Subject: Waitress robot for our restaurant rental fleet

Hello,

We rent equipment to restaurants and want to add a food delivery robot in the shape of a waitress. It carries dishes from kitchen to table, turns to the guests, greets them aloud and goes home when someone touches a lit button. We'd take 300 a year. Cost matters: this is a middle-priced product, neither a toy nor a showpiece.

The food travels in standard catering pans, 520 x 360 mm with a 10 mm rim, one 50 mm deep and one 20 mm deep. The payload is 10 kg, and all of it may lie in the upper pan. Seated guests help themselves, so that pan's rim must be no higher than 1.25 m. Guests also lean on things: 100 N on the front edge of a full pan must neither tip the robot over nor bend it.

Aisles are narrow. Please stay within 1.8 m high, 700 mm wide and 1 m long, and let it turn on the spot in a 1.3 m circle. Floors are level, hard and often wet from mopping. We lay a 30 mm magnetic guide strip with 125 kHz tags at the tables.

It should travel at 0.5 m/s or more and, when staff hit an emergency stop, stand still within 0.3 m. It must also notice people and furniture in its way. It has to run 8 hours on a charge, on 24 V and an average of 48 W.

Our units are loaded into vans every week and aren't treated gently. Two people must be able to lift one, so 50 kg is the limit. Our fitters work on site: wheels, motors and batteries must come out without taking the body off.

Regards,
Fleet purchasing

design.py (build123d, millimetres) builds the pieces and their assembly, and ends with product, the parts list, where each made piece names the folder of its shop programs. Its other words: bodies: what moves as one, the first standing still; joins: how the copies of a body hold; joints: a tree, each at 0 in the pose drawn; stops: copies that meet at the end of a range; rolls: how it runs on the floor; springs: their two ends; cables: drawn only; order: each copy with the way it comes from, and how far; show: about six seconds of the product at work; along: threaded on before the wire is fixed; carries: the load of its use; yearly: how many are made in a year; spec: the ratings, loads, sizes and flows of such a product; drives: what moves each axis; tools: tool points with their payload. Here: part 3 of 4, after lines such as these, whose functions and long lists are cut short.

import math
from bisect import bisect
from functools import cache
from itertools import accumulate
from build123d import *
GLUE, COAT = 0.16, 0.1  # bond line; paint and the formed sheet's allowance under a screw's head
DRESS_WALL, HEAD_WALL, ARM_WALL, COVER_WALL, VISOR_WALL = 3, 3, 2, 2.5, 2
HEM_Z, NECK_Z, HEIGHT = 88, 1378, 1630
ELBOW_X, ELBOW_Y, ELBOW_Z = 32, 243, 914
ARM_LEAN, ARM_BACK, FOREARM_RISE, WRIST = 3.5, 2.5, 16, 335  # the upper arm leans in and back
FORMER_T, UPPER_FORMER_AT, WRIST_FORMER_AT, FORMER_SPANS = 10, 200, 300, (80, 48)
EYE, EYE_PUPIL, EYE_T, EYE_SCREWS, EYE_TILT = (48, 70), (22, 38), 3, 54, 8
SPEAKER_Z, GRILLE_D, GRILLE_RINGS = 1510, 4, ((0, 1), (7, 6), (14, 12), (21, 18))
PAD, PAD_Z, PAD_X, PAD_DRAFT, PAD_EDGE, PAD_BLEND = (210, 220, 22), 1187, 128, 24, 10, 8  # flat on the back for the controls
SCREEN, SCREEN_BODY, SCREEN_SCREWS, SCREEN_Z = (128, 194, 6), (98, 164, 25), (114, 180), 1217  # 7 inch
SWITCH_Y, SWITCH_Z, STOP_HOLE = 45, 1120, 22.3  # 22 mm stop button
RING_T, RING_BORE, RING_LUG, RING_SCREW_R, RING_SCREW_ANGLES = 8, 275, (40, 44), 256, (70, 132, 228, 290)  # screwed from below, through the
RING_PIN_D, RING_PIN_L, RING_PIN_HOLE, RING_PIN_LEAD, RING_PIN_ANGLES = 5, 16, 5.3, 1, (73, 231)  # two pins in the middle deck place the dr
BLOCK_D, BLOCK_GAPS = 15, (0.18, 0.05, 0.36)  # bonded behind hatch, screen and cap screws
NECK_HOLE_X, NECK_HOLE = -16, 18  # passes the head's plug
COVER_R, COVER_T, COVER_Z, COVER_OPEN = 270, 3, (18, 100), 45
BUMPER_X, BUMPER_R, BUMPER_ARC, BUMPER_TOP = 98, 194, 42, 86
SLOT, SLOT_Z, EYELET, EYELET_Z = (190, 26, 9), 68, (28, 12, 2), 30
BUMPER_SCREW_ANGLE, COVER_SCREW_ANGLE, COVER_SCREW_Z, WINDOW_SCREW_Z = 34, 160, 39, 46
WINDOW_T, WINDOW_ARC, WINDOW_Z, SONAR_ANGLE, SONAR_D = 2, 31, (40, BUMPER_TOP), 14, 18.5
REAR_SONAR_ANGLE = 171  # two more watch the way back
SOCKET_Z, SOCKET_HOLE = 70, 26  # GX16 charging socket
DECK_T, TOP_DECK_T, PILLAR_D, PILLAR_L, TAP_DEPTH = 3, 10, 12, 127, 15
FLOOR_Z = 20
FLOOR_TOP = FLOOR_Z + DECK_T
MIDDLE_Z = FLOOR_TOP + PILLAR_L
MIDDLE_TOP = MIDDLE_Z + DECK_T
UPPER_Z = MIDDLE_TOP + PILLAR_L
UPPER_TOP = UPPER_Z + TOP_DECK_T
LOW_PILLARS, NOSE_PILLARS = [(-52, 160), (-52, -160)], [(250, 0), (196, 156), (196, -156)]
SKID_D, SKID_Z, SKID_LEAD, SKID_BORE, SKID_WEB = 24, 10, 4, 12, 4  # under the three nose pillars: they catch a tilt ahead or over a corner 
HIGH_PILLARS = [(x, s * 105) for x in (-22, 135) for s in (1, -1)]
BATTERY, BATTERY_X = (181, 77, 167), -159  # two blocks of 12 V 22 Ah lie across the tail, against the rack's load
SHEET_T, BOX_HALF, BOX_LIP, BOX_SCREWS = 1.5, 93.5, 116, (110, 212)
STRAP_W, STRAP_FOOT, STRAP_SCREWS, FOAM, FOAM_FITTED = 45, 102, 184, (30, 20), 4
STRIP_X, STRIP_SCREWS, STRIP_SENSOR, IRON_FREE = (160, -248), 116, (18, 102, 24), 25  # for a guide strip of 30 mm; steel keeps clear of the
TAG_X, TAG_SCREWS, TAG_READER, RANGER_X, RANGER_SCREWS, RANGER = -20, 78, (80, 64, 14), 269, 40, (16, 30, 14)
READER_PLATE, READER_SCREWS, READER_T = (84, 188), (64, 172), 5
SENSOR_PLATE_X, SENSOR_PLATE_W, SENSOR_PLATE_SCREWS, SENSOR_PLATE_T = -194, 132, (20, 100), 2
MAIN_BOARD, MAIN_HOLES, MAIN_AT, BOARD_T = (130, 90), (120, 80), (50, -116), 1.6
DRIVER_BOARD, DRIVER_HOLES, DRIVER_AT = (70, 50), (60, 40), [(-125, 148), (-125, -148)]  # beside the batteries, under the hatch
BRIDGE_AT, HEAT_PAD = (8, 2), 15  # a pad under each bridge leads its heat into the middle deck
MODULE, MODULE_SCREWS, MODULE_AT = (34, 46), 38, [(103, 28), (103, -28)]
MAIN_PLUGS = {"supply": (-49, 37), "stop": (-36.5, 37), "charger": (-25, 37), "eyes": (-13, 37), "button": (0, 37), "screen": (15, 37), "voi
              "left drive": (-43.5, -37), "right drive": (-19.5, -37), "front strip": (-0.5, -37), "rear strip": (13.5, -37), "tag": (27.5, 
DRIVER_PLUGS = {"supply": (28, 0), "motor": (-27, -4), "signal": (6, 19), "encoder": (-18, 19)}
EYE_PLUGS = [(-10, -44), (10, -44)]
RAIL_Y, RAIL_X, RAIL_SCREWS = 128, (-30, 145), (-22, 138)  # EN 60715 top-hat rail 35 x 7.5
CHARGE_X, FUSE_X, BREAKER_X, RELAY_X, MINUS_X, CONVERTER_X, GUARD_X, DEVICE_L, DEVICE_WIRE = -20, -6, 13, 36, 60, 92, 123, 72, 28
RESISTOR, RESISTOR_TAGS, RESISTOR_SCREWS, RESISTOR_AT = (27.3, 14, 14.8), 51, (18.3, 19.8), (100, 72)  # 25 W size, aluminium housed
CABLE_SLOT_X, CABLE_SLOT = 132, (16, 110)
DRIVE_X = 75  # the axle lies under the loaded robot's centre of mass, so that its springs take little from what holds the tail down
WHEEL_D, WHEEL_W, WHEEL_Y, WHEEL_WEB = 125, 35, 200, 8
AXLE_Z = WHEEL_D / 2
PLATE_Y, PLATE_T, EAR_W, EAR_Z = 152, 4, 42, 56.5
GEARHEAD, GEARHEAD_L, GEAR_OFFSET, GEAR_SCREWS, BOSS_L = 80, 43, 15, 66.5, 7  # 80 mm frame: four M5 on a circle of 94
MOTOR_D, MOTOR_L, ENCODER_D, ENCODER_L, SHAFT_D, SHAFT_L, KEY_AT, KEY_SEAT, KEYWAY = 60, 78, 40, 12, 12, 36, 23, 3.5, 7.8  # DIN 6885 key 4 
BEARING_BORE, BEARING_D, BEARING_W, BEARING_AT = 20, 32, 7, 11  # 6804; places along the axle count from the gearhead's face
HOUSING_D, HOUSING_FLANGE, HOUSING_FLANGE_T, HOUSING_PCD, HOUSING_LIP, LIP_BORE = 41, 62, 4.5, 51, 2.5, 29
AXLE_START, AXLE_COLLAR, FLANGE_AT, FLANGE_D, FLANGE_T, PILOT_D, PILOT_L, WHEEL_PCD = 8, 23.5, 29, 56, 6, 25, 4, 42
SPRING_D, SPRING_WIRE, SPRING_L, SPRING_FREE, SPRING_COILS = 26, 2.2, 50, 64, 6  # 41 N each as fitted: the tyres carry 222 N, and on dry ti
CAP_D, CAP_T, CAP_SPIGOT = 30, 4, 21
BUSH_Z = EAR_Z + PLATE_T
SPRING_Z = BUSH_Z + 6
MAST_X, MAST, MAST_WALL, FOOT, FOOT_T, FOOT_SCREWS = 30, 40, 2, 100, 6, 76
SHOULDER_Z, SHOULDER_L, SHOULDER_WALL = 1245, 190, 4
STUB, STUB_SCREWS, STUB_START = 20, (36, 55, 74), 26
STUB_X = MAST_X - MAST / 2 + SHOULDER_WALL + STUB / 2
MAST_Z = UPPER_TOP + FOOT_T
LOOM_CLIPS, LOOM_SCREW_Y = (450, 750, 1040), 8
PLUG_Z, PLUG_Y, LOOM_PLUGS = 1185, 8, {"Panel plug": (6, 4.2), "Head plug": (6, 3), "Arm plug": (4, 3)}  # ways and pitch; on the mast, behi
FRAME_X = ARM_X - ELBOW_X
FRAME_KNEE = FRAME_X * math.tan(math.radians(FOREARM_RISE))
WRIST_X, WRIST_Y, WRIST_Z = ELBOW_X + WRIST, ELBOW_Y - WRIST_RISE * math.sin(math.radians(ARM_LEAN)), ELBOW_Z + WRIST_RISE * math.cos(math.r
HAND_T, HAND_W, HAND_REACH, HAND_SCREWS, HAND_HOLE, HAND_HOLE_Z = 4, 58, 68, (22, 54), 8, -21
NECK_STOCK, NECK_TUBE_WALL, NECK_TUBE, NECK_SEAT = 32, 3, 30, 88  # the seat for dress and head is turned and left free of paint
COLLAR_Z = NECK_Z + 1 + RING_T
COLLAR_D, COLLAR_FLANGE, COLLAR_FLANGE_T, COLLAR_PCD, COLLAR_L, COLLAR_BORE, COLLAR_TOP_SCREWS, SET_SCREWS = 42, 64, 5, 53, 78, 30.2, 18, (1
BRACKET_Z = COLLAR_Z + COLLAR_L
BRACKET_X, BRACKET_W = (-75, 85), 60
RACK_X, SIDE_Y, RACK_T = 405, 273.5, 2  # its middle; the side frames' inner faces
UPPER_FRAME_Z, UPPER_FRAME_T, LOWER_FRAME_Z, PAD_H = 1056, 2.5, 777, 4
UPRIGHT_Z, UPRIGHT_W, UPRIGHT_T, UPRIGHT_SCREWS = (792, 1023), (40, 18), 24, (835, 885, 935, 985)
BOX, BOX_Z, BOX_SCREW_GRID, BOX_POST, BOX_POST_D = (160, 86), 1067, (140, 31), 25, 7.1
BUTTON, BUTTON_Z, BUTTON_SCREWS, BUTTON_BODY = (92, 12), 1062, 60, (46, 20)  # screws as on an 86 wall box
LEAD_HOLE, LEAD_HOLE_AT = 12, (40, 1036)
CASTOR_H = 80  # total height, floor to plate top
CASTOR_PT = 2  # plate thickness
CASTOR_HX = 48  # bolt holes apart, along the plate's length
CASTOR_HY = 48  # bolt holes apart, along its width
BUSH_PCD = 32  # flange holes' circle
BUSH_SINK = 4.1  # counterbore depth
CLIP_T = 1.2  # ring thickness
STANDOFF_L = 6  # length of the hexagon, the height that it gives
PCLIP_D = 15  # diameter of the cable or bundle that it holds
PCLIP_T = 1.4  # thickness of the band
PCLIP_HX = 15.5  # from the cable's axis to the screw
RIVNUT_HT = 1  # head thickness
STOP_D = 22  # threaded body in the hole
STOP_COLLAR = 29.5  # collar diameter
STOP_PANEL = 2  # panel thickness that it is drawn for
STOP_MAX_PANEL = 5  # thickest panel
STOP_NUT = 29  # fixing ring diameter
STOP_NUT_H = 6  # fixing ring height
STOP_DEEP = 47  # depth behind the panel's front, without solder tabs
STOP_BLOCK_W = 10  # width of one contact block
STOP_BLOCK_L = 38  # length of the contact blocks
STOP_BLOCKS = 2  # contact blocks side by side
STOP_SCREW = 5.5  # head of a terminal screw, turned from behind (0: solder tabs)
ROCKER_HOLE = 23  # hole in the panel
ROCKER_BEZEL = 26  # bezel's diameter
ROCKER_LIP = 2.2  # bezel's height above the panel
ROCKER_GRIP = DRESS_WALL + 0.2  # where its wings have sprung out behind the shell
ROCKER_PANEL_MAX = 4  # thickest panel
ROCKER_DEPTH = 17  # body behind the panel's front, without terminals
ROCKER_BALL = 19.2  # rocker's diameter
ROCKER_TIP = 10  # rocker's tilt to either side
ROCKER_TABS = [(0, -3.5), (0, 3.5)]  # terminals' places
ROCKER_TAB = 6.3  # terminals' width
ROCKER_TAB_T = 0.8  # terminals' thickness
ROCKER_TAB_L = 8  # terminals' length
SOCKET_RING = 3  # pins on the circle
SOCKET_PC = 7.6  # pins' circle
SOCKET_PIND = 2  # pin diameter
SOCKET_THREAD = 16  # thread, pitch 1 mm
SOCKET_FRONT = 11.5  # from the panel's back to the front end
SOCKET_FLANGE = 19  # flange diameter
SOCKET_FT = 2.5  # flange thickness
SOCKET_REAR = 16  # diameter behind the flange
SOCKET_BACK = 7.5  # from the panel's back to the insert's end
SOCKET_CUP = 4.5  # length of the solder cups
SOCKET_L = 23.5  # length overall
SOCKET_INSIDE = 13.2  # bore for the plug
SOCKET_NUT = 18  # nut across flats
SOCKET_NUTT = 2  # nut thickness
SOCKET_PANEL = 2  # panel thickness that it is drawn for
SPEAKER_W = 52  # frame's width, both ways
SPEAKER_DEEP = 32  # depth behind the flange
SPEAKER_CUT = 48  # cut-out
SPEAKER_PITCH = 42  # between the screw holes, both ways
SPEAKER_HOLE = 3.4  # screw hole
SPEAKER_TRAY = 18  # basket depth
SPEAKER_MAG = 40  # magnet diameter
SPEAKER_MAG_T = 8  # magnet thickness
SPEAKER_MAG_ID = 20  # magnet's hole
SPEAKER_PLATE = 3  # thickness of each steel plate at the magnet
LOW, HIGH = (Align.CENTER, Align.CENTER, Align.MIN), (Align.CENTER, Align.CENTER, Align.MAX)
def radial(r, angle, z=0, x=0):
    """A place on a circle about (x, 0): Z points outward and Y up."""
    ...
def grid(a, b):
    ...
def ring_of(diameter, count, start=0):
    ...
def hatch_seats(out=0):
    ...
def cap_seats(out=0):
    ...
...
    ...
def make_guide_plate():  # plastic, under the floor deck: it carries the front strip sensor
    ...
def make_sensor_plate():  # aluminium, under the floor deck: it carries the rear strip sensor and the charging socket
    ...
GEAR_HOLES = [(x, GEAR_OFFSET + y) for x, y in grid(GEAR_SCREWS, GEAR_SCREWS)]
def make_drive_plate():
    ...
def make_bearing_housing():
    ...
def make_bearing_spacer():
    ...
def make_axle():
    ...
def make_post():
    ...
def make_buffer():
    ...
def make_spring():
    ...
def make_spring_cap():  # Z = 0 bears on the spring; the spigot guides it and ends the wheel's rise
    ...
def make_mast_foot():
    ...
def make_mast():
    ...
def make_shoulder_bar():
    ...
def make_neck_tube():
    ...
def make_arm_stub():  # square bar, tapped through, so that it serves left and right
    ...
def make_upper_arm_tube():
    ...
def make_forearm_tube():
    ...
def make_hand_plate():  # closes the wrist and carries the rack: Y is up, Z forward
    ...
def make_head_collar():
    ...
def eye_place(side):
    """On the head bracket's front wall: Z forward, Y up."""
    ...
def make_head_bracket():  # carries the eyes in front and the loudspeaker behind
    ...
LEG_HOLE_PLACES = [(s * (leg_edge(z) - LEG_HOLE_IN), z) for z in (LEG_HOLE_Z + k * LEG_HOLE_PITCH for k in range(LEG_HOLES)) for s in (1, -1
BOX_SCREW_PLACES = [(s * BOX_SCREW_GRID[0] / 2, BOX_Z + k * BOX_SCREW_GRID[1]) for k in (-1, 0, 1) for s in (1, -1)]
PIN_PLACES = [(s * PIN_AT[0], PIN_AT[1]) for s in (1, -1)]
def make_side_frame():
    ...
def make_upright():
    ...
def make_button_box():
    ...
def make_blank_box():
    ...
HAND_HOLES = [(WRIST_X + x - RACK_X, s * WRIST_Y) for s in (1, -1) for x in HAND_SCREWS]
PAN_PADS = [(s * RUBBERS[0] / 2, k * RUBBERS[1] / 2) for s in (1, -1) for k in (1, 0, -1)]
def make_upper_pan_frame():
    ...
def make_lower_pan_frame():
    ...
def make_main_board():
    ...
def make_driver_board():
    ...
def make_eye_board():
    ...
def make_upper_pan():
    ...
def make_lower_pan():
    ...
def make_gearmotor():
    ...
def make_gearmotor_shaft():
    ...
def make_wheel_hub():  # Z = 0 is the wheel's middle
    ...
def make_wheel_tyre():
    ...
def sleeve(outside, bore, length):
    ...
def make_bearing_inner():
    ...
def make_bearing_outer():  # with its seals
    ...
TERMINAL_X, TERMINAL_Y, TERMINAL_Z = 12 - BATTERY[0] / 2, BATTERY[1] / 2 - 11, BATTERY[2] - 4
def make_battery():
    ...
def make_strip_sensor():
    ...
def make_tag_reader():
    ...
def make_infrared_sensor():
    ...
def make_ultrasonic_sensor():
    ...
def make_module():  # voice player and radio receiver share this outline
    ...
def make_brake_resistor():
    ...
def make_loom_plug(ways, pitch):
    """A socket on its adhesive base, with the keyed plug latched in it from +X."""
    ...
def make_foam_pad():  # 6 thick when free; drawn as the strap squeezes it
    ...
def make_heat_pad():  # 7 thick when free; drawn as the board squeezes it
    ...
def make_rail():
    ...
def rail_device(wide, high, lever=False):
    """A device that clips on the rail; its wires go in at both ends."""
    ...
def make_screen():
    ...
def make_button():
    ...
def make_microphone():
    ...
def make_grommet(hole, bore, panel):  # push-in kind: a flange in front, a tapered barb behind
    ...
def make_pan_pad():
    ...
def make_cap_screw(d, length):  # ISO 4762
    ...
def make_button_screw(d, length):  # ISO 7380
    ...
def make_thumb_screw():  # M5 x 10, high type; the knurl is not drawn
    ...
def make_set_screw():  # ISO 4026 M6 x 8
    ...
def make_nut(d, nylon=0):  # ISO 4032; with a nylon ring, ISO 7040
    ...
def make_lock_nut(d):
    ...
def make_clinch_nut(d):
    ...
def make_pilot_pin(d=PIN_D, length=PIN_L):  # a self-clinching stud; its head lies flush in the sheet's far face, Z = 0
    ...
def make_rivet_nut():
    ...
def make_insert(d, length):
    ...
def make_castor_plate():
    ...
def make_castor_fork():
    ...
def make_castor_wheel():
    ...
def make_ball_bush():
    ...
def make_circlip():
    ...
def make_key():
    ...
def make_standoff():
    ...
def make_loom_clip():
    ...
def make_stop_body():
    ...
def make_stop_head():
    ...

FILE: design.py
def make_stop_nut():
    with BuildPart() as nut:
        with Locations((0, 0, -STOP_PANEL - STOP_NUT_H / 2)):
            Cylinder(STOP_NUT / 2, STOP_NUT_H)
            with PolarLocations(STOP_NUT / 2, 12):
                Cylinder(0.05 * STOP_NUT, STOP_NUT_H, mode=Mode.SUBTRACT)
            Cylinder(STOP_D / 2, STOP_NUT_H, mode=Mode.SUBTRACT)
    return nut.part


def make_stop_contacts():
    top = -STOP_MAX_PANEL - STOP_NUT_H - 2
    with BuildPart() as contacts:
        with Locations((0, 0, top - 3)):
            Box(STOP_COLLAR, STOP_COLLAR, 6)  # coupling on the body's end
        fillet(contacts.edges().filter_by(Axis.Z), 2)
        with Locations((0, 0, (top - 6 - STOP_DEEP) / 2)):
            with GridLocations(STOP_BLOCK_W, 0, STOP_BLOCKS, 1):
                Box(STOP_BLOCK_W - 0.3, STOP_BLOCK_L, STOP_DEEP + top - 6)
        with GridLocations(STOP_BLOCK_W, STOP_BLOCK_L, STOP_BLOCKS, 2):
            with Locations((0, 0, 8 - STOP_DEEP)):
                Box(4.5, 12, 4.5, mode=Mode.SUBTRACT)  # the wire goes in at the block's end
        with GridLocations(STOP_BLOCK_W, STOP_BLOCK_L - 10, STOP_BLOCKS, 2):
            with Locations((0, 0, -STOP_DEEP)):
                Cylinder(STOP_SCREW / 2 + 0.5, 6, mode=Mode.SUBTRACT)
            with Locations((0, 0, 2.2 - STOP_DEEP)):
                Cylinder(STOP_SCREW / 2, 2.4)  # terminal screw, sunk
            with Locations((0, 0, 1 - STOP_DEEP)):
                Box(STOP_SCREW, 1, 1.6, mode=Mode.SUBTRACT)
    return contacts.part


def make_rocker_body():
    r, down = ROCKER_HOLE / 2 - 0.15, (Align.CENTER, Align.CENTER, Align.MAX)
    with BuildPart() as body:
        Cylinder(ROCKER_BEZEL / 2, ROCKER_LIP, align=(Align.CENTER, Align.CENTER, Align.MIN))
        fillet(body.edges().group_by(Axis.Z)[-1], ROCKER_LIP / 2)
        Cylinder(r, ROCKER_DEPTH, align=down)
        with BuildSketch(Plane.XZ):
            for s in (-1, 1):
                with BuildLine():
                    Polyline((s * (r - 1), -ROCKER_GRIP), (s * (r + 0.15), -ROCKER_GRIP), (s * (r + 0.6), -ROCKER_PANEL_MAX - 0.4), (s * (r - 0.2), -ROCKER_DEPTH + 1), (s * (r - 1), -ROCKER_DEPTH + 1), close=True)
                make_face()
        extrude(amount=2.5, both=True)  # sprung wings: their slope grips the hole's back edge at any panel thickness
        Sphere(ROCKER_BALL / 2 + 0.2, mode=Mode.SUBTRACT)  # the seat that the rocker tips in
        with Locations(*[(x, y, 0.5 - ROCKER_DEPTH) for x, y in ROCKER_TABS]):
            Box(ROCKER_TAB, ROCKER_TAB_T, ROCKER_TAB_L + 0.5, align=down)
        with Locations(*[Location((x, y, 3 - ROCKER_DEPTH - ROCKER_TAB_L), (90, 0, 0)) for x, y in ROCKER_TABS]):
            Cylinder(ROCKER_TAB / 6, 2, mode=Mode.SUBTRACT)
    return body.part


def make_rocker():
    r, up = ROCKER_BALL / 2, ROCKER_LIP - 0.2
    with BuildPart() as rocker:
        with Locations(Location((0, 0, 0), (ROCKER_TIP, 0, 0))):
            Sphere(r)  # a ball cut to a rocker, so that it tips in its seat without a gap
            with Locations((0, 0, -r / 2)):
                Box(2 * r, 2 * r, r, align=(Align.CENTER, Align.CENTER, Align.MAX), mode=Mode.SUBTRACT)
            for side, align in ((1, Align.MIN), (-1, Align.MAX)):
                with Locations(Location((0, 0, up), (side * ROCKER_TIP, 0, 0))):
                    Box(3 * r, 3 * r, 2 * r, align=(Align.CENTER, align, Align.MIN), mode=Mode.SUBTRACT)
            with Locations(Location((0, 0, up), (ROCKER_TIP, 0, 0))):
                with Locations((0, r / 2, 0)):
                    Box(r / 12, r / 3, 0.4, mode=Mode.SUBTRACT)  # I
            with Locations(Location((0, 0, up), (-ROCKER_TIP, 0, 0))):
                with Locations((0, -r / 2, 0)):
                    Torus(r / 6, r / 24, mode=Mode.SUBTRACT)  # O
    return rocker.part

def make_socket_shell():
    with BuildPart() as shell:
        with BuildSketch(Plane.XY.offset(-SOCKET_BACK)):
            Circle(SOCKET_REAR / 2)
        extrude(amount=SOCKET_BACK)
        with BuildSketch(Plane.XY.offset(-SOCKET_FT)):
            Circle(SOCKET_FLANGE / 2)
        extrude(amount=SOCKET_FT)
        with BuildSketch():
            Circle(SOCKET_THREAD / 2)
        extrude(amount=SOCKET_FRONT)
        chamfer(shell.faces().sort_by(Axis.Z)[-1].edges(), 0.4)
        with Locations((0, 0, 1)):  # down to the insert
            Cylinder(SOCKET_INSIDE / 2, SOCKET_L, align=LOW, mode=Mode.SUBTRACT)
        with Locations((0, SOCKET_INSIDE / 2, 1)):  # the slot for the plug's key
            Box(2.2, 1.2, SOCKET_FRONT, align=LOW, mode=Mode.SUBTRACT)
        with BuildSketch(Plane.XY.offset(-SOCKET_BACK - SOCKET_CUP)):  # pins with their solder cups
            with PolarLocations(SOCKET_PC / 2, SOCKET_RING, start_angle=90 + 180 / SOCKET_RING):
                Circle(SOCKET_PIND / 2)
        extrude(amount=SOCKET_L - 2)
    return shell.part


def make_socket_nut():
    with BuildPart() as nut:
        with BuildSketch(Plane.XY.offset(SOCKET_PANEL)):
            RegularPolygon(SOCKET_NUT / 2, 6, major_radius=False)
            Circle(SOCKET_THREAD / 2 + 0.04, mode=Mode.SUBTRACT)
        extrude(amount=SOCKET_NUTT)
    return nut.part


def make_speaker_frame():
    a, b = SPEAKER_CUT / 2 - 1.5, min(SPEAKER_MAG / 2 + 3, SPEAKER_CUT / 2 - 2)
    with BuildPart() as frame:
        with BuildSketch(Plane.XZ):  # 0.8 mm sheet, pressed to a bowl
            with BuildLine():
                Polyline((0, -SPEAKER_TRAY), (b, -SPEAKER_TRAY), (a + 0.9, 0), (a + 0.9, 0.8), (a, 0.8), (b - 0.9, -SPEAKER_TRAY + 0.8), (0, -SPEAKER_TRAY + 0.8), close=True)
            make_face()
        revolve(axis=Axis.Z)
        with PolarLocations((a + b) / 2, 4):
            with Locations((0, 0, -SPEAKER_TRAY * 0.48)):
                Box(12, SPEAKER_CUT * 0.42, SPEAKER_TRAY * 0.5, mode=Mode.SUBTRACT)  # windows behind the cone
        with BuildSketch():
            with BuildSketch(mode=Mode.PRIVATE) as rounds:
                Circle(SPEAKER_W / 2)
                with GridLocations(SPEAKER_PITCH, SPEAKER_PITCH, 2, 2):
                    Circle(SPEAKER_HOLE)
            make_hull(rounds.sketch.edges())
            Circle(a, mode=Mode.SUBTRACT)
            with GridLocations(SPEAKER_PITCH, SPEAKER_PITCH, 2, 2):
                Circle(SPEAKER_HOLE / 2, mode=Mode.SUBTRACT)
        extrude(amount=0.8)
        with Locations((0, 0, -SPEAKER_TRAY), (0, 0, -SPEAKER_TRAY - SPEAKER_PLATE - SPEAKER_MAG_T)):
            Cylinder(SPEAKER_MAG / 2 - 1, SPEAKER_PLATE, align=(Align.CENTER, Align.CENTER, Align.MAX))
        with Locations((0, 0, -SPEAKER_TRAY)):
            Cylinder(SPEAKER_MAG_ID / 2 - 2, SPEAKER_DEEP - SPEAKER_TRAY, align=(Align.CENTER, Align.CENTER, Align.MAX))  # the pole
    return frame.part


def make_speaker_magnet():
    with BuildPart() as magnet:
        with Locations((0, 0, -SPEAKER_TRAY - SPEAKER_PLATE)):
            Cylinder(SPEAKER_MAG / 2, SPEAKER_MAG_T, align=(Align.CENTER, Align.CENTER, Align.MAX))
            Cylinder(SPEAKER_MAG_ID / 2, SPEAKER_MAG_T, align=(Align.CENTER, Align.CENTER, Align.MAX), mode=Mode.SUBTRACT)
        chamfer(magnet.edges().filter_by(GeomType.CIRCLE), 0.5)
    return magnet.part


def make_speaker_cone():
    a, c, low, roll = SPEAKER_CUT / 2 - 1.5, SPEAKER_MAG_ID / 2 - 1.4, -SPEAKER_TRAY + 2.5, 0.08 * SPEAKER_W
    with BuildPart() as cone:
        with BuildSketch(Plane.XZ):  # edge, half-round roll, cone and dust cap: one curve drawn twice, 0.4 mm apart
            with BuildLine():
                for z in (0.8, 1.2):
                    Line((a + 1.5, z), (a - 0.5, z))
                    ThreePointArc((a - 0.5, z), (a - 0.5 - roll / 2, z + 0.35 * roll), (a - 0.5 - roll, z))
                    Line((a - 0.5 - roll, z), (c, low + z))
                    ThreePointArc((c, low + z), (c / 2, low + z + 0.26 * c), (0, low + z + 0.35 * c))
                Line((a + 1.5, 0.8), (a + 1.5, 1.2))
                Line((0, low + 0.35 * c + 0.8), (0, low + 0.35 * c + 1.2))
            make_face()
        revolve(axis=Axis.Z)
        with BuildSketch(Plane.XY.offset(0.8)):  # the card ring that holds the edge down
            Circle(SPEAKER_W / 2 - 0.5)
            Circle(a + 0.5, mode=Mode.SUBTRACT)
            with GridLocations(SPEAKER_PITCH, SPEAKER_PITCH, 2, 2):
                Circle(SPEAKER_HOLE, mode=Mode.SUBTRACT)
        extrude(amount=1.2)
    return cone.part


def make_speaker_terminals():
    inner = SPEAKER_MAG / 2 - 0.9
    long = min(SPEAKER_CUT / 2 - 0.8, SPEAKER_MAG / 2 + 8) - inner  # so that the tags pass the cut-out
    with BuildPart() as terminals:
        with Locations((0, -inner, -SPEAKER_TRAY)):
            Box(10, 2.8, 1, align=(Align.CENTER, Align.MAX, Align.MAX))  # fibre board under the bowl's floor
        with Locations((-3, -inner, -SPEAKER_TRAY - 1), (3, -inner, -SPEAKER_TRAY - 1)):
            Box(2.4, long, 0.5, align=(Align.CENTER, Align.MAX, Align.MAX))
    return terminals.part


# ---- Places
FLIP = Rot(180, 0, 0)
FRONT, BACK = Location(Plane((0, 0, 0), (0, 0, 1), (1, 0, 0))), Location(Plane((0, 0, 0), (0, 0, 1), (-1, 0, 0)))
SIDES = (1, -1)  # left, right
DRIVES = [Pos(DRIVE_X, 0) * Rot(0, 0, a) * Location(Plane((0, PLATE_Y, AXLE_Z), (-1, 0, 0), (0, 1, 0))) for a in (0, 180)]
CASTOR_PLATES = [Pos(0, 0, CASTOR_H) * place for place in CASTOR_SEATS]
ARMS = {s: Pos(ELBOW_X, s * ELBOW_Y, ELBOW_Z) * Rot(90 + s * ARM_LEAN, 0, 0) for s in SIDES}
RACK = {s: Location(Plane((RACK_X, s * SIDE_Y, 0), (-s, 0, 0), (0, s, 0))) for s in SIDES}
BOX_FACE = BOX_POST + RACK_T
STOP_AT, ROCKER_AT = BACK * Pos(SWITCH_Z, SWITCH_Y, PAD_X), BACK * Pos(SWITCH_Z, -SWITCH_Y, PAD_X) * Rot(0, 0, 90)
SOCKET_AT = radial(SOCKET_FACE - SENSOR_PLATE_T, 180, SOCKET_Z)
SPEAKER_AT = Location(Plane((BRACKET_X[0], 0, SPEAKER_Z), (0, -1, 0), (-1, 0, 0)))
SONARS = [*(radial(WINDOW_R, s * SONAR_ANGLE, SLOT_Z, BUMPER_X) for s in SIDES), *(radial(COVER_R, s * REAR_SONAR_ANGLE, SLOT_Z) for s in SIDES)]
COVER_SCREWS = [*(radial(COVER_R, s * COVER_SCREW_ANGLE, COVER_SCREW_Z) for s in SIDES), *(radial(BUMPER_R, s * BUMPER_SCREW_ANGLE, COVER_SCREW_Z, BUMPER_X) for s in SIDES)]
EYE_POSTS = [eye_place(s) * Pos(0, v * EYE_SCREWS / 2) for s in SIDES for v in (1, -1)]
BOARD_POSTS = [Pos(x, y, MIDDLE_TOP) for x, y in DRIVER_POSTS] + [Pos(x, y, UPPER_TOP) for x, y in TOP_POSTS]
CLIPS = [Location(Plane((MAST_X - MAST / 2 - RIVNUT_HT, LOOM_SCREW_Y - PCLIP_HX, z), (0, 1, 0), (-1, 0, 0))) for z in LOOM_CLIPS]
CASTOR_SCREWS = [place * Pos(u, v) for place in CASTOR_PLATES for u, v in grid(CASTOR_HX, CASTOR_HY)]
BLOCKS = [BACK * p for seats, gap in zip((hatch_seats, screen_seats, cap_seats), BLOCK_GAPS) for p in seats(-DRESS_WALL - gap - RING_T)]
BATTERIES = [Pos(BATTERY_X + s * BATTERY[1] / 2, 0, FLOOR_TOP + SHEET_T) * Rot(0, 0, -90) for s in SIDES]
SEAMS = [Rot(s * 90, 0, 0) for s in SIDES]  # the two edges of a shell's half
PLUGS = {name: Location(Plane((MAST_X + out[0] * MAST / 2, y + out[1] * MAST / 2, PLUG_Z), (0, 0, 1), out))
         for name, y, out in zip(LOOM_PLUGS, (PLUG_Y, -PLUG_Y, 0), ((-1, 0, 0), (-1, 0, 0), (0, -1, 0)))}
RAIL_DEVICES = {"Charge fuse": (CHARGE_X, 8, 56), "Fuse holder": (FUSE_X, 18, 62), "Breaker": (BREAKER_X, 18, 68), "Drive relay": (RELAY_X, 27, 66), "Minus terminal": (MINUS_X, 20, 50), "Converter": (CONVERTER_X, 42, 58),
                "Battery guard": (GUARD_X, 18, 62)}


def former_at(side, angle, station, upper):
    """In an arm, across the part that runs at this angle from the elbow; its first half toward the arm's outside."""
    way = Vector(1, 0, 0).rotate(Axis.Z, angle)
    along = 1 if (side < 0) == upper else -1
    return ARMS[side] * Location(Plane(way * (station + FORMER_T * (along < 0)), (0, 0, -side), way * along))


def rail_device_at(name):
    x, wide, high = RAIL_DEVICES[name]
    return Pos(x, RAIL_Y, UPPER_TOP) * rail_device(wide, high, name == "Breaker")


def at(places, z, turn=Location()):
    return [Pos(x, y, z) * turn for x, y in places]


def copies(piece, places):
    return [place * piece for place in places]


if __name__ == "__main__":
    rise, knee = math.radians(FOREARM_RISE), (FRAME_X, FRAME_KNEE, 0)
    assembly = Compound(children=[
        Pos(0, 0, FLOOR_Z) * make_floor_deck(),  # Floor deck-1
        Pos(0, 0, MIDDLE_Z) * make_middle_deck(),  # Middle deck-1
        Pos(0, 0, UPPER_Z) * make_top_deck(),  # Top deck-1
        Pos(0, 0, FLOOR_Z) * make_nose_plate(),  # Nose plate-1
        *copies(make_pillar(), at(LOW_PILLARS, FLOOR_TOP) + at(HIGH_PILLARS, MIDDLE_TOP) + at(NOSE_PILLARS, FLOOR_TOP)),  # Pillar
        *copies(make_button_screw(6, 16), at(LOW_PILLARS, FLOOR_Z, FLIP) + at(HIGH_PILLARS, MIDDLE_Z, FLIP) + at(LOW_PILLARS, MIDDLE_TOP) + at(HIGH_PILLARS, UPPER_TOP)),  # Pillar screw
        *copies(make_nose_skid(), at(NOSE_PILLARS, FLOOR_Z)),  # Nose skid
        *copies(make_button_screw(6, 16), at(NOSE_PILLARS, FLOOR_Z - SKID_WEB, FLIP) + at(NOSE_PILLARS, MIDDLE_TOP)),  # Nose screw
        *copies(make_front_castor_leg(), CASTOR_PLATES[:2]),  # Front castor leg
        *copies(make_castor_leg(), CASTOR_PLATES[2:]),  # Castor leg
        *copies(make_castor_plate(), CASTOR_PLATES),  # Castor plate
        *copies(make_castor_fork(), at(CASTORS, CASTOR_H)),  # Castor fork
        *copies(make_castor_wheel(), at(CASTORS, CASTOR_H)),  # Castor wheel
        *copies(make_button_screw(6, 12), [p * Pos(0, 0, -CASTOR_PT) * FLIP for p in CASTOR_SCREWS]),  # Castor screw
        *copies(make_clinch_nut(6), [p * Pos(0, 0, DECK_T) for p in CASTOR_SCREWS]),  # Castor nut
        *copies(make_post(), at(POSTS, FLOOR_TOP)),  # Post
        *copies(make_button_screw(6, 16), at(POSTS, FLOOR_Z, FLIP) + at(POSTS, SPRING_Z + SPRING_L + CAP_T)),  # Post screw
        *copies(make_buffer(), at(POSTS, FLOOR_TOP)),  # Buffer
        *copies(make_spring(), at(POSTS, SPRING_Z)),  # Spring
        *copies(make_spring_cap(), at(POSTS, SPRING_Z + SPRING_L)),  # Spring cap
        *copies(make_drive_plate(), DRIVES),  # Drive plate
        *copies(make_ball_bush(), at(POSTS, BUSH_Z, FLIP)),  # Ball bush
        *copies(make_cap_screw(4, 6), at([(x + u, y + v) for x, y in POSTS for u, v in ring_of(BUSH_PCD, 4, 45)], SPRING_Z - BUSH_SINK)),  # Bush screw
        *copies(make_bearing_housing(), DRIVES),  # Bearing housing
        *copies(make_cap_screw(3, 8), [d * p for d in DRIVES for p in at(ring_of(HOUSING_PCD, 4, 45), PLATE_T + HOUSING_FLANGE_T)]),  # Housing screw
        *copies(make_bearing_outer(), [d * Pos(0, 0, BEARING_AT + k * BEARING_W) for d in DRIVES for k in (1, 0)]),  # Bearing outer ring
        *copies(make_bearing_inner(), [d * Pos(0, 0, BEARING_AT + k * BEARING_W) for d in DRIVES for k in (1, 0)]),  # Bearing inner ring
        *copies(make_bearing_spacer(), [d * Pos(0, 0, BOSS_L) for d in DRIVES]),  # Bearing spacer
        *copies(make_axle(), DRIVES),  # Axle
        *copies(make_circlip(), [d * Pos(0, 0, BEARING_AT - CLIP_T) for d in DRIVES]),  # Circlip
        *copies(make_gearmotor(), DRIVES),  # Gearmotor
        *copies(make_gearmotor_shaft(), DRIVES),  # Gearmotor shaft
        *copies(make_key(), [d * Location(Plane((KEY_SEAT, 0, KEY_AT), (0, 0, 1), (1, 0, 0))) for d in DRIVES]),  # Key
        *copies(make_cap_screw(5, 14), [d * p for d in DRIVES for p in at(GEAR_HOLES, PLATE_T)]),  # Motor screw
        *copies(make_wheel_hub(), [d * Pos(0, 0, WHEEL_Y - PLATE_Y) for d in DRIVES]),  # Wheel hub
        *copies(make_wheel_tyre(), [d * Pos(0, 0, WHEEL_Y - PLATE_Y) for d in DRIVES]),  # Tyre
        *copies(make_cap_screw(5, 14), [d * p for d in DRIVES for p in at(ring_of(WHEEL_PCD, 4, 45), FLANGE_AT + FLANGE_T + WHEEL_WEB)]),  # Wheel screw
        Pos(BATTERY_X, 0, FLOOR_TOP) * make_battery_box(),  # Battery box-1
        *copies(make_battery(), BATTERIES),  # Battery
        Pos(BATTERY_X, 0, MIDDLE_TOP) * make_battery_strap(),  # Battery strap-1
        *copies(make_foam_pad(), [battery * Pos(0, 0, BATTERY[2] + FOAM_FITTED) for battery in BATTERIES]),  # Foam pad
        *copies(make_button_screw(5, 10), at(BOX_HOLES, MIDDLE_TOP + SHEET_T)),  # Battery screw
        *copies(make_thumb_screw(), at(STRAP_HOLES, MIDDLE_TOP + SHEET_T)),  # Strap screw
        *copies(make_clinch_nut(5), at(BOX_HOLES + STRAP_HOLES, MIDDLE_Z, FLIP)),  # Deck nut
        *copies(make_pilot_pin(RING_PIN_D, RING_PIN_L), at(RING_PINS, MIDDLE_Z)),  # Ring pin
        Pos(0, 0, FLOOR_Z - READER_T) * make_guide_plate(),  # Guide plate-1
        Pos(0, 0, FLOOR_Z - READER_T) * make_reader_plate(),  # Reader plate-1
        *copies(make_insert(3, 4), at(STRIP_HOLES[:2] + TAG_HOLES, FLOOR_Z)),  # Reader insert
        *copies(make_button_screw(3, 8), at(READER_HOLES + GUIDE_HOLES + NOSE_HOLES, FLOOR_Z - READER_T, FLIP)),  # Reader screw
        Pos(0, 0, FLOOR_Z - SENSOR_PLATE_T) * make_sensor_plate(),  # Sensor plate-1
        *copies(make_clinch_nut(3), at(STRIP_HOLES[2:], FLOOR_Z - SENSOR_PLATE_T, FLIP)),  # Sensor nut
        *copies(make_button_screw(3, 5), at(SENSOR_PLATE_HOLES, FLOOR_Z - SENSOR_PLATE_T, FLIP)),  # Plate screw
        *copies(make_strip_sensor(), [Pos(x, 0, FLOOR_Z) for x in STRIP_X]),  # Strip sensor
        *copies(make_button_screw(3, 8), at(STRIP_HOLES + TAG_HOLES, FLOOR_Z + 3)),  # Strip screw
        Pos(TAG_X, 0, FLOOR_Z) * make_tag_reader(),  # Tag reader-1
        Pos(RANGER_X, 0, FLOOR_TOP) * make_infrared_sensor(),  # Infrared sensor-1
        *copies(make_button_screw(3, 6), at(RANGER_HOLES, FLOOR_TOP + 3)),  # Sensor screw
        SOCKET_AT * make_socket_shell(),  # Charging socket-1
        SOCKET_AT * make_socket_nut(),  # Socket nut-1
        *copies(make_standoff(), BOARD_POSTS + EYE_POSTS),  # Standoff
        *copies(make_heat_pad(), [p * Pos(*BRIDGE_AT) for p in at(DRIVER_AT, MIDDLE_TOP)]),  # Heat pad
        *copies(make_driver_board(), at(DRIVER_AT, MIDDLE_TOP + STANDOFF_L)),  # Driver board
        Pos(*MAIN_AT, UPPER_TOP + STANDOFF_L) * make_main_board(),  # Main board-1
        Pos(*MODULE_AT[0], UPPER_TOP + STANDOFF_L) * make_module(),  # Voice module-1
        Pos(*MODULE_AT[1], UPPER_TOP + STANDOFF_L) * make_module(),  # Radio receiver-1
        *copies(make_button_screw(3, 5), [p * Pos(0, 0, STANDOFF_L + BOARD_T) for p in BOARD_POSTS]),  # Board screw
        Pos(0, RAIL_Y, UPPER_TOP) * make_rail(),  # Rail-1
        *copies(make_button_screw(4, 8), at(RAIL_HOLES, UPPER_TOP + 1)),  # Rail screw
        Pos(*RESISTOR_AT, UPPER_TOP) * make_brake_resistor(),  # Brake resistor-1
        *copies(make_cap_screw(3, 8), at(RESISTOR_HOLES, UPPER_TOP + 2)),  # Resistor screw
        rail_device_at("Charge fuse"),  # Charge fuse-1
        rail_device_at("Fuse holder"),  # Fuse holder-1
        rail_device_at("Breaker"),  # Breaker-1
        rail_device_at("Drive relay"),  # Drive relay-1
        rail_device_at("Minus terminal"),  # Minus terminal-1
        rail_device_at("Converter"),  # Converter-1
        rail_device_at("Battery guard"),  # Battery guard-1
        Pos(0, 0, 0) * make_base_cover(),  # Base cover-1
        *copies(make_cover_lug(), [Pos(0, 0, FLOOR_TOP) * place for place in LUGS]),  # Cover lug
        *copies(make_insert(4, 6), at(LUG_HOLES, FLOOR_TOP, FLIP)),  # Lug insert
        *copies(make_button_screw(4, 10), at(LUG_HOLES, FLOOR_Z, FLIP)),  # Lug screw
        Pos(BUMPER_X, 0, 0) * make_bumper(),  # Bumper-1
        Pos(BUMPER_X, 0, 0) * make_sensor_window(),  # Sensor window-1
        *copies(make_ultrasonic_sensor(), SONARS),  # Ultrasonic sensor
        *copies(make_button_screw(3, 6), COVER_SCREWS),  # Cover screw
        radial(BUMPER_R, 0, WINDOW_SCREW_Z, BUMPER_X) * make_button_screw(3, 8),  # Window screw-1
        radial(WINDOW_R - WINDOW_T, 0, WINDOW_SCREW_Z, BUMPER_X) * FLIP * make_nut(3),  # Window nut-1
        Pos(MAST_X, 0, UPPER_TOP) * make_mast_foot(),  # Mast foot-1
        Pos(MAST_X, 0, MAST_Z) * make_mast(),  # Mast-1
        Pos(MAST_X, SHOULDER_L / 2, SHOULDER_Z) * Rot(90, 0, 0) * make_shoulder_bar(),  # Shoulder bar-1
        Pos(MAST_X, 0, SHOULDER_Z + MAST / 2) * make_neck_tube(),  # Neck tube-1
        *copies(make_cap_screw(8, 16), at(FOOT_HOLES, MAST_Z)),  # Mast screw
        *copies(make_loom_clip(), CLIPS),  # Loom clip
        *copies(make_button_screw(5, 16), [c * Pos(PCLIP_HX, 0, 2 * PCLIP_T + 0.2) for c in CLIPS]),  # Clip screw
        *copies(make_rivet_nut(), [c * Pos(PCLIP_HX, 0, -RIVNUT_HT) for c in CLIPS]),  # Rivet nut
        PLUGS["Panel plug"] * make_loom_plug(*LOOM_PLUGS["Panel plug"]),  # Panel plug-1
        PLUGS["Head plug"] * make_loom_plug(*LOOM_PLUGS["Head plug"]),  # Head plug-1
        PLUGS["Arm plug"] * make_loom_plug(*LOOM_PLUGS["Arm plug"]),  # Arm plug-1
        FRONT * make_dress_front(),  # Dress front-1
        BACK * make_dress_back(),  # Dress back-1
        *copies(make_dress_strip(), [BACK * seam for seam in SEAMS]),  # Dress strip
        Pos(0, 0, MIDDLE_TOP) * make_hem_ring(),  # Hem ring-1
        *copies(make_insert(5, 7), at(RING_SCREWS, MIDDLE_TOP, FLIP)),  # Ring insert
        *copies(make_button_screw(5, 10), at(RING_SCREWS, MIDDLE_Z, FLIP)),  # Ring screw
        *copies(make_neck_plate(), [Pos(0, 0, NECK_Z - 1 - RING_T), Pos(0, 0, NECK_Z + 1)]),  # Neck plate
        BACK * make_hatch(),  # Hatch-1
        *copies(make_screw_block(), BLOCKS),  # Screw block
        *copies(make_insert(3, 6), [p * FLIP for p in BLOCKS]),  # Block insert
        *copies(make_cap_screw(3, 12), [BACK * p for p in hatch_seats(GLUE + COVER_WALL + COAT)]),  # Hatch screw
        BACK * Pos(SCREEN_Z, 0, PAD_X) * make_screen(),  # Screen-1
        *copies(make_button_screw(3, 16), [BACK * p for p in screen_seats(SCREEN[2])]),  # Screen screw
        STOP_AT * make_stop_body(),  # Stop button-1
        STOP_AT * make_stop_head(),  # Stop button head-1
        STOP_AT * Pos(0, 0, STOP_PANEL - DRESS_WALL) * make_stop_nut(),  # Stop button nut-1
        STOP_AT * make_stop_contacts(),  # Stop button contacts-1
        ROCKER_AT * make_rocker_body(),  # Main switch-1
        ROCKER_AT * make_rocker(),  # Main switch rocker-1
        *copies(make_arm_stub(), [Location(Plane((STUB_X, s * STUB_START, SHOULDER_Z), (0, 0, -1), (0, s, 0))) for s in SIDES]),  # Arm stub
        *copies(make_upper_arm_tube(), [ARMS[s] * Location(Plane(knee, (1, 0, 0), (0, 1, 0))) for s in SIDES]),  # Upper arm tube
        *copies(make_forearm_tube(), [ARMS[s] * Location(Plane(knee, (-math.sin(rise), math.cos(rise), 0), (math.cos(rise), math.sin(rise), 0))) for s in SIDES]),  # Forearm tube
        *copies(make_hand_plate(), [Location(Plane((WRIST_X, s * WRIST_Y, WRIST_Z), (0, 1, 0), (1, 0, 0))) for s in SIDES]),  # Hand plate
        Pos(WRIST_X + HAND_T, -WRIST_Y, WRIST_Z + HAND_HOLE_Z) * Rot(0, 90, 0) * make_grommet(HAND_HOLE, 4, HAND_T),  # Wrist grommet-1
        *copies(make_upper_former(), [former_at(s, 90 + ARM_BACK, UPPER_FORMER_AT, True) for s in SIDES]),  # Upper former
        *copies(make_wrist_former(), [former_at(s, FOREARM_RISE, WRIST_FORMER_AT, False) for s in SIDES]),  # Wrist former
        ARMS[1] * make_left_arm_outer(),  # Left arm outer-1
        ARMS[1] * make_left_arm_inner(),  # Left arm inner-1
        ARMS[-1] * make_right_arm_outer(),  # Right arm outer-1
        ARMS[-1] * make_right_arm_inner(),  # Right arm inner-1
        *copies(make_upper_arm_strip(), [ARMS[s] * Rot(0, 0, 90 + ARM_BACK) * seam for s in SIDES for seam in SEAMS]),  # Upper arm strip
        *copies(make_forearm_strip(), [ARMS[s] * Rot(0, 0, FOREARM_RISE) * seam for s in SIDES for seam in SEAMS]),  # Forearm strip
        *copies(make_cap_screw(6, 12), [Location(Plane((MAST_X - MAST / 2, s * y, SHOULDER_Z), z_dir=(-1, 0, 0))) for s in SIDES for y in STUB_SCREWS]),  # Shoulder screw
        Pos(MAST_X, 0, COLLAR_Z) * make_head_collar(),  # Head collar-1
        *copies(make_insert(4, 6), [Pos(MAST_X, 0) * p for p in at(ring_of(COLLAR_PCD, 3), COLLAR_Z)]),  # Collar insert
        *copies(make_cap_screw(4, 10), [Pos(MAST_X, 0) * p for p in at(ring_of(COLLAR_PCD, 3), COLLAR_Z + COLLAR_FLANGE_T)]),  # Collar screw
        *copies(make_set_screw(), [Location(Plane((MAST_X - NECK_TUBE / 2 - 8, 0, z), z_dir=(-1, 0, 0))) for z in SET_SCREWS]),  # Set screw
        Pos(MAST_X, 0, BRACKET_Z) * make_head_bracket(),  # Head bracket-1
        *copies(make_cap_screw(4, 8), [Pos(MAST_X, s * COLLAR_TOP_SCREWS / 2, BRACKET_Z + SHEET_T) for s in SIDES]),  # Bracket screw
        *copies(make_eye_board(), [eye_place(s) * Pos(0, 0, STANDOFF_L) for s in SIDES]),  # Eye board
        *copies(make_nut(3), [p * Pos(0, 0, -SHEET_T) * FLIP for p in EYE_POSTS]),  # Eye nut
        *copies(sleeve(6, 3.2, 2), [p * Pos(0, 0, STANDOFF_L + BOARD_T) for p in EYE_POSTS]),  # Eye spacer
        *copies(make_eye(), [eye_place(s) * Pos(0, 0, STANDOFF_L + BOARD_T + 2) for s in SIDES]),  # Eye
        *copies(make_button_screw(3, 10), [p * Pos(0, 0, STANDOFF_L + BOARD_T + 2 + EYE_T) for p in EYE_POSTS]),  # Eye screw
        SPEAKER_AT * make_speaker_frame(),  # Speaker-1
        SPEAKER_AT * make_speaker_magnet(),  # Speaker magnet-1
        SPEAKER_AT * make_speaker_cone(),  # Speaker cone-1
        SPEAKER_AT * make_speaker_terminals(),  # Speaker terminals-1

        *copies(make_button_screw(3, 6), [SPEAKER_AT * p for p in at(grid(SPEAKER_PITCH, SPEAKER_PITCH), 0.8)]),  # Speaker screw
        *copies(make_nut(3), [SPEAKER_AT * p for p in at(grid(SPEAKER_PITCH, SPEAKER_PITCH), -SHEET_T, FLIP)]),  # Speaker nut
        BACK * microphone_seat() * make_microphone(),  # Microphone-1
        FRONT * make_head_front(),  # Head front-1
        BACK * make_head_back(),  # Head back-1
        *copies(make_head_strip(), [BACK * seam for seam in SEAMS]),  # Head strip
        FRONT * make_visor(),  # Visor-1
        FRONT * SEAMS[0] * make_left_temple(),  # Left temple-1
        FRONT * SEAMS[1] * make_right_temple(),  # Right temple-1
        BACK * make_head_cap(),  # Head cap-1
        *copies(make_button_screw(3, 12), [BACK * p for p in cap_seats(GLUE + COVER_WALL + COAT)]),  # Cap screw
        Pos(0, 0, 0) * make_scarf(),  # Scarf-1
        Pos(RACK_X, 0, UPPER_FRAME_Z) * make_upper_pan_frame(),  # Upper pan frame-1
        *copies(make_button_screw(6, 16), [Pos(RACK_X, 0) * p for p in at(HAND_HOLES, UPPER_FRAME_Z + UPPER_FRAME_T)]),  # Hand screw
        *copies(make_lock_nut(6), [Pos(RACK_X, 0) * p for p in at(HAND_HOLES, UPPER_FRAME_Z - HAND_T, FLIP)]),  # Hand nut
        *copies(make_pan_pad(), [Pos(RACK_X, 0) * p for p in at(PAN_PADS, UPPER_FRAME_Z + UPPER_FRAME_T, FLIP)]),  # Pan pad
        *copies(make_side_frame(), RACK.values()),  # Side frame
        RACK[-1] * Pos(*LEAD_HOLE_AT, RACK_T) * make_grommet(LEAD_HOLE, 8, RACK_T),  # Rack grommet-1
        *copies(make_upright(), [RACK[s] * Pos(0, 0, RACK_T) for s in SIDES]),  # Upright
        *copies(make_button_screw(5, 10), [RACK[s] * Pos(0, z) * FLIP for s in SIDES for z in UPRIGHT_SCREWS]),  # Upright screw
        RACK[1] * Pos(0, BOX_Z, BOX_FACE) * Rot(0, 180, 0) * make_blank_box(),  # Blank box-1
        RACK[-1] * Pos(0, BOX_Z, BOX_FACE) * Rot(0, 180, 0) * make_button_box(),  # Button box-1
        RACK[-1] * Pos(0, BUTTON_Z, BOX_FACE) * make_button(),  # Return button-1
        *copies(make_button_screw(4, 8), [RACK[-1] * Pos(s * BUTTON_SCREWS / 2, BUTTON_Z, BOX_FACE - RACK_T) * FLIP for s in SIDES]),  # Button screw
        *copies(sleeve(BOX_POST_D, 4, BOX_POST), [RACK[s] * p for s in SIDES for p in at(BOX_SCREW_PLACES, 0)]),  # Box spacer
        *copies(make_pilot_pin(), [RACK[s] * p for s in SIDES for p in at(PIN_PLACES, RACK_T, FLIP)]),  # Pilot pin
        *copies(make_button_screw(4, 10), [RACK[s] * p for s in SIDES for p in at(BOX_SCREW_PLACES, BOX_FACE)]),  # Box screw
        *copies(make_button_screw(4, 10), [RACK[s] * p for s in SIDES for p in at(BOX_SCREW_PLACES[2:], -UPPER_FRAME_T, FLIP)]),  # Cheek screw
        Pos(RACK_X, 0, LOWER_FRAME_Z) * make_lower_pan_frame(),  # Lower pan frame-1
        *copies(make_button_screw(6, 10), [RACK[s] * p for s in SIDES for p in at(LEG_HOLE_PLACES[:2], RACK_T)]),  # Rack screw
        *copies(make_clinch_nut(6), [RACK[s] * p for s in SIDES for p in at(LEG_HOLE_PLACES[:2], -RACK_T, FLIP)]),  # Rack nut
        Pos(RACK_X, 0, UPPER_FRAME_Z + UPPER_FRAME_T + PAD_H) * make_upper_pan(),  # Upper pan-1
        Pos(RACK_X, 0, LOWER_FRAME_Z + RACK_T) * make_lower_pan(),  # Lower pan-1
    ])


# ---- Product
def made(material, finish, *names, **more):
    return {name: {"folder": name.lower().replace(" ", "_"), "material": material, "finish": finish, **more} for name in names}


def bought(name, material, finish, grams, **more):
    return {"bought": name, "material": material, "finish": finish, "grams": grams, **more}


def thread(male, d, pitch, a, b):
    return {"male": male, "d": d, "pitch": pitch, "from": list(a), "to": list(b)}


def n(name, first=1, last=None):
    return [f"{name}-{k}" for k in range(first, (last or first) + 1)]


def put(names, way=None, travel=60, **more):
    return {"put": names, **({"from": list(way), "travel": travel} if way else {}), **more}


def group(name, *steps):
    return {"group": name, "steps": list(steps)}


def axis_of(place):
    return tuple(Plane(place).z_dir)


def lead(d, finish, *corners, start="chassis"):
    """A cable along straight runs with round corners."""
    points = [Vector(*p) for p in corners]
    ways = [(b - a).normalized() for a, b in zip(points, points[1:])]
    through = [(points[0], ways[0])]
    for k in range(1, len(ways)):
        room = min((points[k] - points[k - 1]).length * (0.9 if k == 1 else 0.48), (points[k + 1] - points[k]).length * (0.9 if k == len(ways) - 1 else 0.48))
        back = min(room, max(5 * d * math.tan(math.radians(ways[k - 1].get_angle(ways[k])) / 2), 6))
        through += [(points[k] - ways[k - 1] * back, ways[k - 1]), (points[k] + ways[k] * back, ways[k])]
    through.append((points[-1], ways[-1]))
    return {"d": d, "finish": finish, "through": [[start if k == 0 else "chassis", [round(v, 1) for v in p], [round(v, 3) for v in w]] for k, (p, w) in enumerate(through)]}


def main_plug(name, level):
    """From a socket of the main board up to a level."""
    x, y = MAIN_AT[0] + MAIN_PLUGS[name][0], MAIN_AT[1] + MAIN_PLUGS[name][1]
    return [(x, y, UPPER_TOP + STANDOFF_L + BOARD_T), (x, y, level)]


def driver_plug(k, name, level):
    x, y = DRIVER_AT[k][0] + DRIVER_PLUGS[name][0], DRIVER_AT[k][1] + DRIVER_PLUGS[name][1]
    return [(x, y, level), (x, y, MIDDLE_TOP + STANDOFF_L + BOARD_T)]


def terminal(x, side, out=24, up=0):
    """Out of a rail device's outer (1) or inner (-1) end."""
    y, z = RAIL_Y + side * DEVICE_L / 2, UPPER_TOP + DEVICE_WIRE + up
    return [(x, y, z), (x, y + side * out, z)]


def resistor_tag(side):
    return (RESISTOR_AT[0] + side * RESISTOR_TAGS / 2, RESISTOR_AT[1], UPPER_TOP + RESISTOR[2] / 2)


def loom(k, top=1075):
    """Up the mast through the three clips: place k of eight round the screen's lead."""
    u, v = ring_of(10.4, 8)[k] if k < 8 else (0, 0)
    return [(MAST_X - MAST / 2 - RIVNUT_HT - PCLIP_D / 2 - PCLIP_T + u, LOOM_SCREW_Y - PCLIP_HX + v, z) for z in (406, top)]


def way(name, end, column, row, out=16):
    """Out of a plug on the mast, at its lower (-1) or upper (1) end; columns and rows count from its middle."""
    pitch = LOOM_PLUGS[name][1]
    return [tuple((PLUGS[name] * Pos(end * (4.5 * pitch + more), column * pitch, 1.5 + (1 + row) * pitch)).position) for more in (0, out)]


def from_panel_plug(column, row, out, *terminal):
    """Over the top of the plug and down to a switch in the back."""
    start, turn = way("Panel plug", 1, column, row, out), terminal[0]
    return [*start, (-28 - out / 2, turn[1], start[1][2]), (-28 - out / 2, turn[1], turn[2]), terminal[1]]


def down_slot(y, level, to):
    return [(CABLE_SLOT_X, y, level), (CABLE_SLOT_X, y, to)]


def into_head(column, *more):
    y = 3.5 * column
    return [*way("Head plug", 1, column, 0, 14), (NECK_HOLE_X, y - PLUG_Y, 1250), (NECK_HOLE_X, y, 1330), (NECK_HOLE_X, y, 1415), *more]


def in_right_arm(*points):
    return [tuple((ARMS[-1] * Pos(x, y)).position) for x, y in points]


def back_of(place, x, y, depth, more=25):
    return [tuple((place * Pos(x, y, -d)).position) for d in (depth + more, depth)]


def battery_post(k, side, level):
    x, y, z = (BATTERIES[k] * Pos(TERMINAL_X, side * TERMINAL_Y, TERMINAL_Z)).position
    return [(x, y, z), (x, y, level)]


def eye_plug(side, k):
    return [tuple((eye_place(side) * Pos(*EYE_PLUGS[k], STANDOFF_L + BOARD_T + out)).position) for out in (22, 0)]


UP, DOWN, FORE, AFT = (0, 0, 1), (0, 0, -1), (1, 0, 0), (-1, 0, 0)
RED, BLACK, GREY = "red plastic", "black plastic", "grey plastic"
WHITE, DARK, STAINLESS = "white gloss paint", "dark grey paint", "polished stainless steel"
GEARMOTOR = "DC gear motor 24 V 25 W, 80 mm frame, 20:1 spur gearbox, 150 rpm, 1.47 N m, Hall encoder"
WHEEL = "drive wheel 125 x 35, polyurethane on an aluminium hub, four M5 on 42"
CASTOR = "swivel castor, top plate 60 x 60, 60 x 20 polyurethane, 15 trail, 50 kg"
STOP = "emergency stop button 22 mm, 40 mm head, twist release, 2 NC"
SWITCH = "round rocker switch, hole 23, on-off, 16 A 24 V DC, for a 3 mm panel"
SOCKET = "charging socket GX16 with its nut, 3 pins, 7 A"
SPEAKER = "full-range loudspeaker 52 x 52 x 32, 8 ohm, 5 W"
# Screws in drives, decks and shoulders are set with medium threadlocker, but not the battery strap's
SCREWS = {"Pillar screw": "ISO7380 M6x16", "Castor screw": "ISO7380 M6x12", "Castor nut": "CLINCH M6", "Post screw": "ISO7380 M6x16", "Bush screw": "ISO4762 M4x6", "Housing screw": "ISO4762 M3x8",
          "Motor screw": "ISO4762 M5x14", "Wheel screw": "ISO4762 M5x14", "Battery screw": "ISO7380 M5x10", "Strip screw": "ISO7380 M3x8", "Sensor screw": "ISO7380 M3x6", "Board screw": "ISO7380 M3x5",
          "Rail screw": "ISO7380 M4x8", "Resistor screw": "ISO4762 M3x8", "Cover screw": "ISO7380 M3x6", "Mast screw": "ISO4762 M8x16", "Clip screw": "ISO7380 M5x16", "Deck nut": "CLINCH M5",
          "Ring screw": "ISO7380 M5x10", "Block insert": "INSERT M3x6", "Hatch screw": "ISO4762 M3x12", "Screen screw": "ISO7380 M3x16", "Shoulder screw": "ISO4762 M6x12", "Collar insert": "INSERT M4x6",
          "Collar screw": "ISO4762 M4x10", "Set screw": "ISO4026 M6x8", "Bracket screw": "ISO4762 M4x8", "Eye screw": "ISO7380 M3x10", "Eye nut": "ISO4032 M3", "Speaker screw": "ISO7380 M3x6",
          "Speaker nut": "ISO4032 M3", "Cap screw": "ISO7380 M3x12", "Bearing outer ring": "BEARING 6804", "Bearing inner ring": "BEARING 6804", "Pan pad": "FOOT 12x4", "Nose screw": "ISO7380 M6x16",
          "Reader insert": "INSERT M3x4", "Reader screw": "ISO7380 M3x8", "Sensor nut": "CLINCH M3", "Plate screw": "ISO7380 M3x5", "Lug insert": "INSERT M4x6", "Lug screw": "ISO7380 M4x10",
          "Ring insert": "INSERT M5x7", "Ring pin": "STUD M5x16", "Window screw": "ISO7380 M3x8", "Window nut": "ISO4032 M3"}
RACK_SCREWS = {"Hand screw": "ISO7380 M6x16", "Hand nut": "ISO7040 M6", "Upright screw": "ISO7380 M5x10", "Button screw": "ISO7380 M4x8", "Box screw": "ISO7380 M4x10", "Cheek screw": "ISO7380 M4x10",
               "Box spacer": "STANDOFF M4x25", "Pilot pin": "STUD M4x8", "Rack screw": "ISO7380 M6x10", "Rack nut": "CLINCH M6"}  # A2, beside the food
HANDS = ((1, "left", 1), (2, "right", -1))
LEGS = n("Front castor leg", 1, 2) + n("Castor leg", 1, 2)


def drive_steps(k, hand, s):
    out, inward, four = (0, s, 0), (0, -s, 0), (4 * k - 3, 4 * k)
    return [group(f"{hand} motor", put(n("Gearmotor", k) + n("Gearmotor shaft", k)), put(n("Key", k), (-s, 0, 0), 50)),
            group(f"{hand} wheel", put(n("Wheel hub", k) + n("Tyre", k))),
            group(f"{hand} housing", put(n("Bearing housing", k)), *(put(n("Bearing outer ring", b) + n("Bearing inner ring", b), inward, 40) for b in (2 * k - 1, 2 * k))),
            group(f"{hand} drive", put(n("Drive plate", k)), put(n("Ball bush", 2 * k - 1, 2 * k), UP, 100), put(n("Bush screw", 8 * k - 7, 8 * k), UP, 80), put([f"@{hand} housing"], out, 90),
                  put(n("Housing screw", *four), out, 90), put(n("Axle", k), out, 90), put(n("Circlip", k), inward, 30), put(n("Bearing spacer", k), inward, 30),
                  put([f"@{hand} motor"], inward, 60), put(n("Motor screw", *four), out, 90), put([f"@{hand} wheel"], out, 60), put(n("Wheel screw", *four), out, 60)),
            put([f"@{hand} drive"], UP, 170)]


def block_steps(first, last):
    return [step for k in range(first, last + 1) for step in (group(f"block {k}", put(n("Screw block", k)), put(n("Block insert", k), axis_of(BLOCKS[k - 1] * FLIP), 20)),
                                                              put([f"@block {k}"], axis_of(BLOCKS[k - 1] * FLIP), 300 if k < 9 else 120))]


def arm_steps(k, hand, s):
    out, name = Vector(axis_of(ARMS[s])) * -s, hand.capitalize()
    former_way = lambda place: tuple(Plane(place).y_dir)
    return [group(f"{hand} shell", put(n(f"{name} arm outer")), put(n("Upper arm strip", 2 * k - 1, 2 * k) + n("Forearm strip", 2 * k - 1, 2 * k), tuple(-out), 60)),
            group(f"{hand} arm", put(n("Upper arm tube", k)), put(n("Forearm tube", k), FORE, 60), put(n("Arm stub", k), (0, -s, 0), 60), put(n("Hand plate", k), FORE, 60),
                  put(n("Upper former", k), former_way(former_at(s, 90 + ARM_BACK, UPPER_FORMER_AT, True)), 420), put(n("Wrist former", k), former_way(former_at(s, FOREARM_RISE, WRIST_FORMER_AT, False)), 300),
                  put([f"@{hand} shell"], tuple(out), 120), put(n(f"{name} arm inner"), path=[list(out * -45), [0, -s * 220, 0]])),
            put([f"@{hand} arm"], (0, s, 0), 320)]


def rack_steps(k, hand, s):
    out, inward, six, four = (0, s, 0), (0, -s, 0), (6 * k - 5, 6 * k), (4 * k - 3, 4 * k)
    return [group(f"{hand} side", put(n("Side frame", k)), put(n("Box spacer", *six), inward, 40), put(n("Pilot pin", 2 * k - 1, 2 * k) + ["Rack grommet-1"] * (s < 0), out, 20),
                  put(n("Upright", k), out, 40), put(n("Upright screw", *four), inward, 30)),
            put([f"@{hand} side"], out, 80), put(n("Cheek screw", *four), path=[[0, -s * 16, 0], [0, 0, 70]]), put(["Blank box-1"] if s > 0 else ["@button"], out, 70), put(n("Box screw", *six), out, 70)]


product = {
    "name": "Restaurant waitress robot",
    "yearly": 300,
    "pieces": {
        **made("ABS", WHITE, "Dress front", "Dress back", "Hatch", "Left arm outer", "Left arm inner", "Right arm outer", "Right arm inner"),
        **made("ABS", WHITE, "Head front", "Head back", "Head cap", inside="black paint"),
        **made("ABS", "#e4e0cc paint", "Base cover", "Bumper"),
        **made("ABS", "white plastic", "Hem ring", "Neck plate", "Screw block", "Upper former", "Wrist former", "Cover lug"),
        **made("ABS", "white plastic", "Dress strip", "Upper arm strip", "Forearm strip"),
        **made("PA12", "dark grey paint", "Left temple", "Right temple"),
        **made("ABS", BLACK, "Sensor window", "Reader plate", "Guide plate", "Head strip"),
        **made("acrylic", "#181214 clear plastic", "Visor"),
        **made("acrylic", "#ff1820 plastic", "Eye"),
        **made("mild steel S235", DARK, "Floor deck", "Nose plate", "Middle deck", "Castor leg", "Front castor leg", "Drive plate", "Mast foot", "Mast", "Shoulder bar", "Neck tube"),
        **made("mild steel S235", "white paint", "Arm stub", "Upper arm tube", "Forearm tube", "Hand plate"),
        **made("steel DC01", "zinc steel", "Battery box", "Battery strap"),
        **made("steel DC01", "black paint", "Head bracket"),
        **made("free-cutting steel 11SMnPb30", "zinc steel", "Pillar"),
        **made("hardened shaft steel", "ground steel", "Post"),
        **made("steel C45", "blackened steel", "Axle"),
        **made("spring steel", "spring steel", "Spring"),
        **made("rubber NR", "black rubber", "Buffer"),
        **made("aluminium 6061-T6", "aluminium", "Top deck", "Bearing housing", "Bearing spacer", "Spring cap", "Head collar", "Nose skid"),
        **made("aluminium 6061-T6", "polished aluminium", "Upright"),
        **made("aluminium 5052-H32", "aluminium", "Sensor plate"),
        **made("aluminium 5052-H32", "polished aluminium", "Side frame", "Button box", "Blank box", "Upper pan frame", "Lower pan frame"),
        **made("FR4", "green", "Main board", "Driver board"),
        **made("FR4", "black", "Eye board"),
        **{name: {"bought": size} for name, size in SCREWS.items()},
        **{name: {"bought": size, "material": "stainless steel 304", "finish": "stainless steel"} for name, size in RACK_SCREWS.items()},
        "Upper pan": bought("catering pan 520 x 360 x 50, stainless 304", "stainless steel 304", STAINLESS, 1150),
        "Lower pan": bought("catering tray 520 x 360 x 20, stainless 304", "stainless steel 304", STAINLESS, 980),
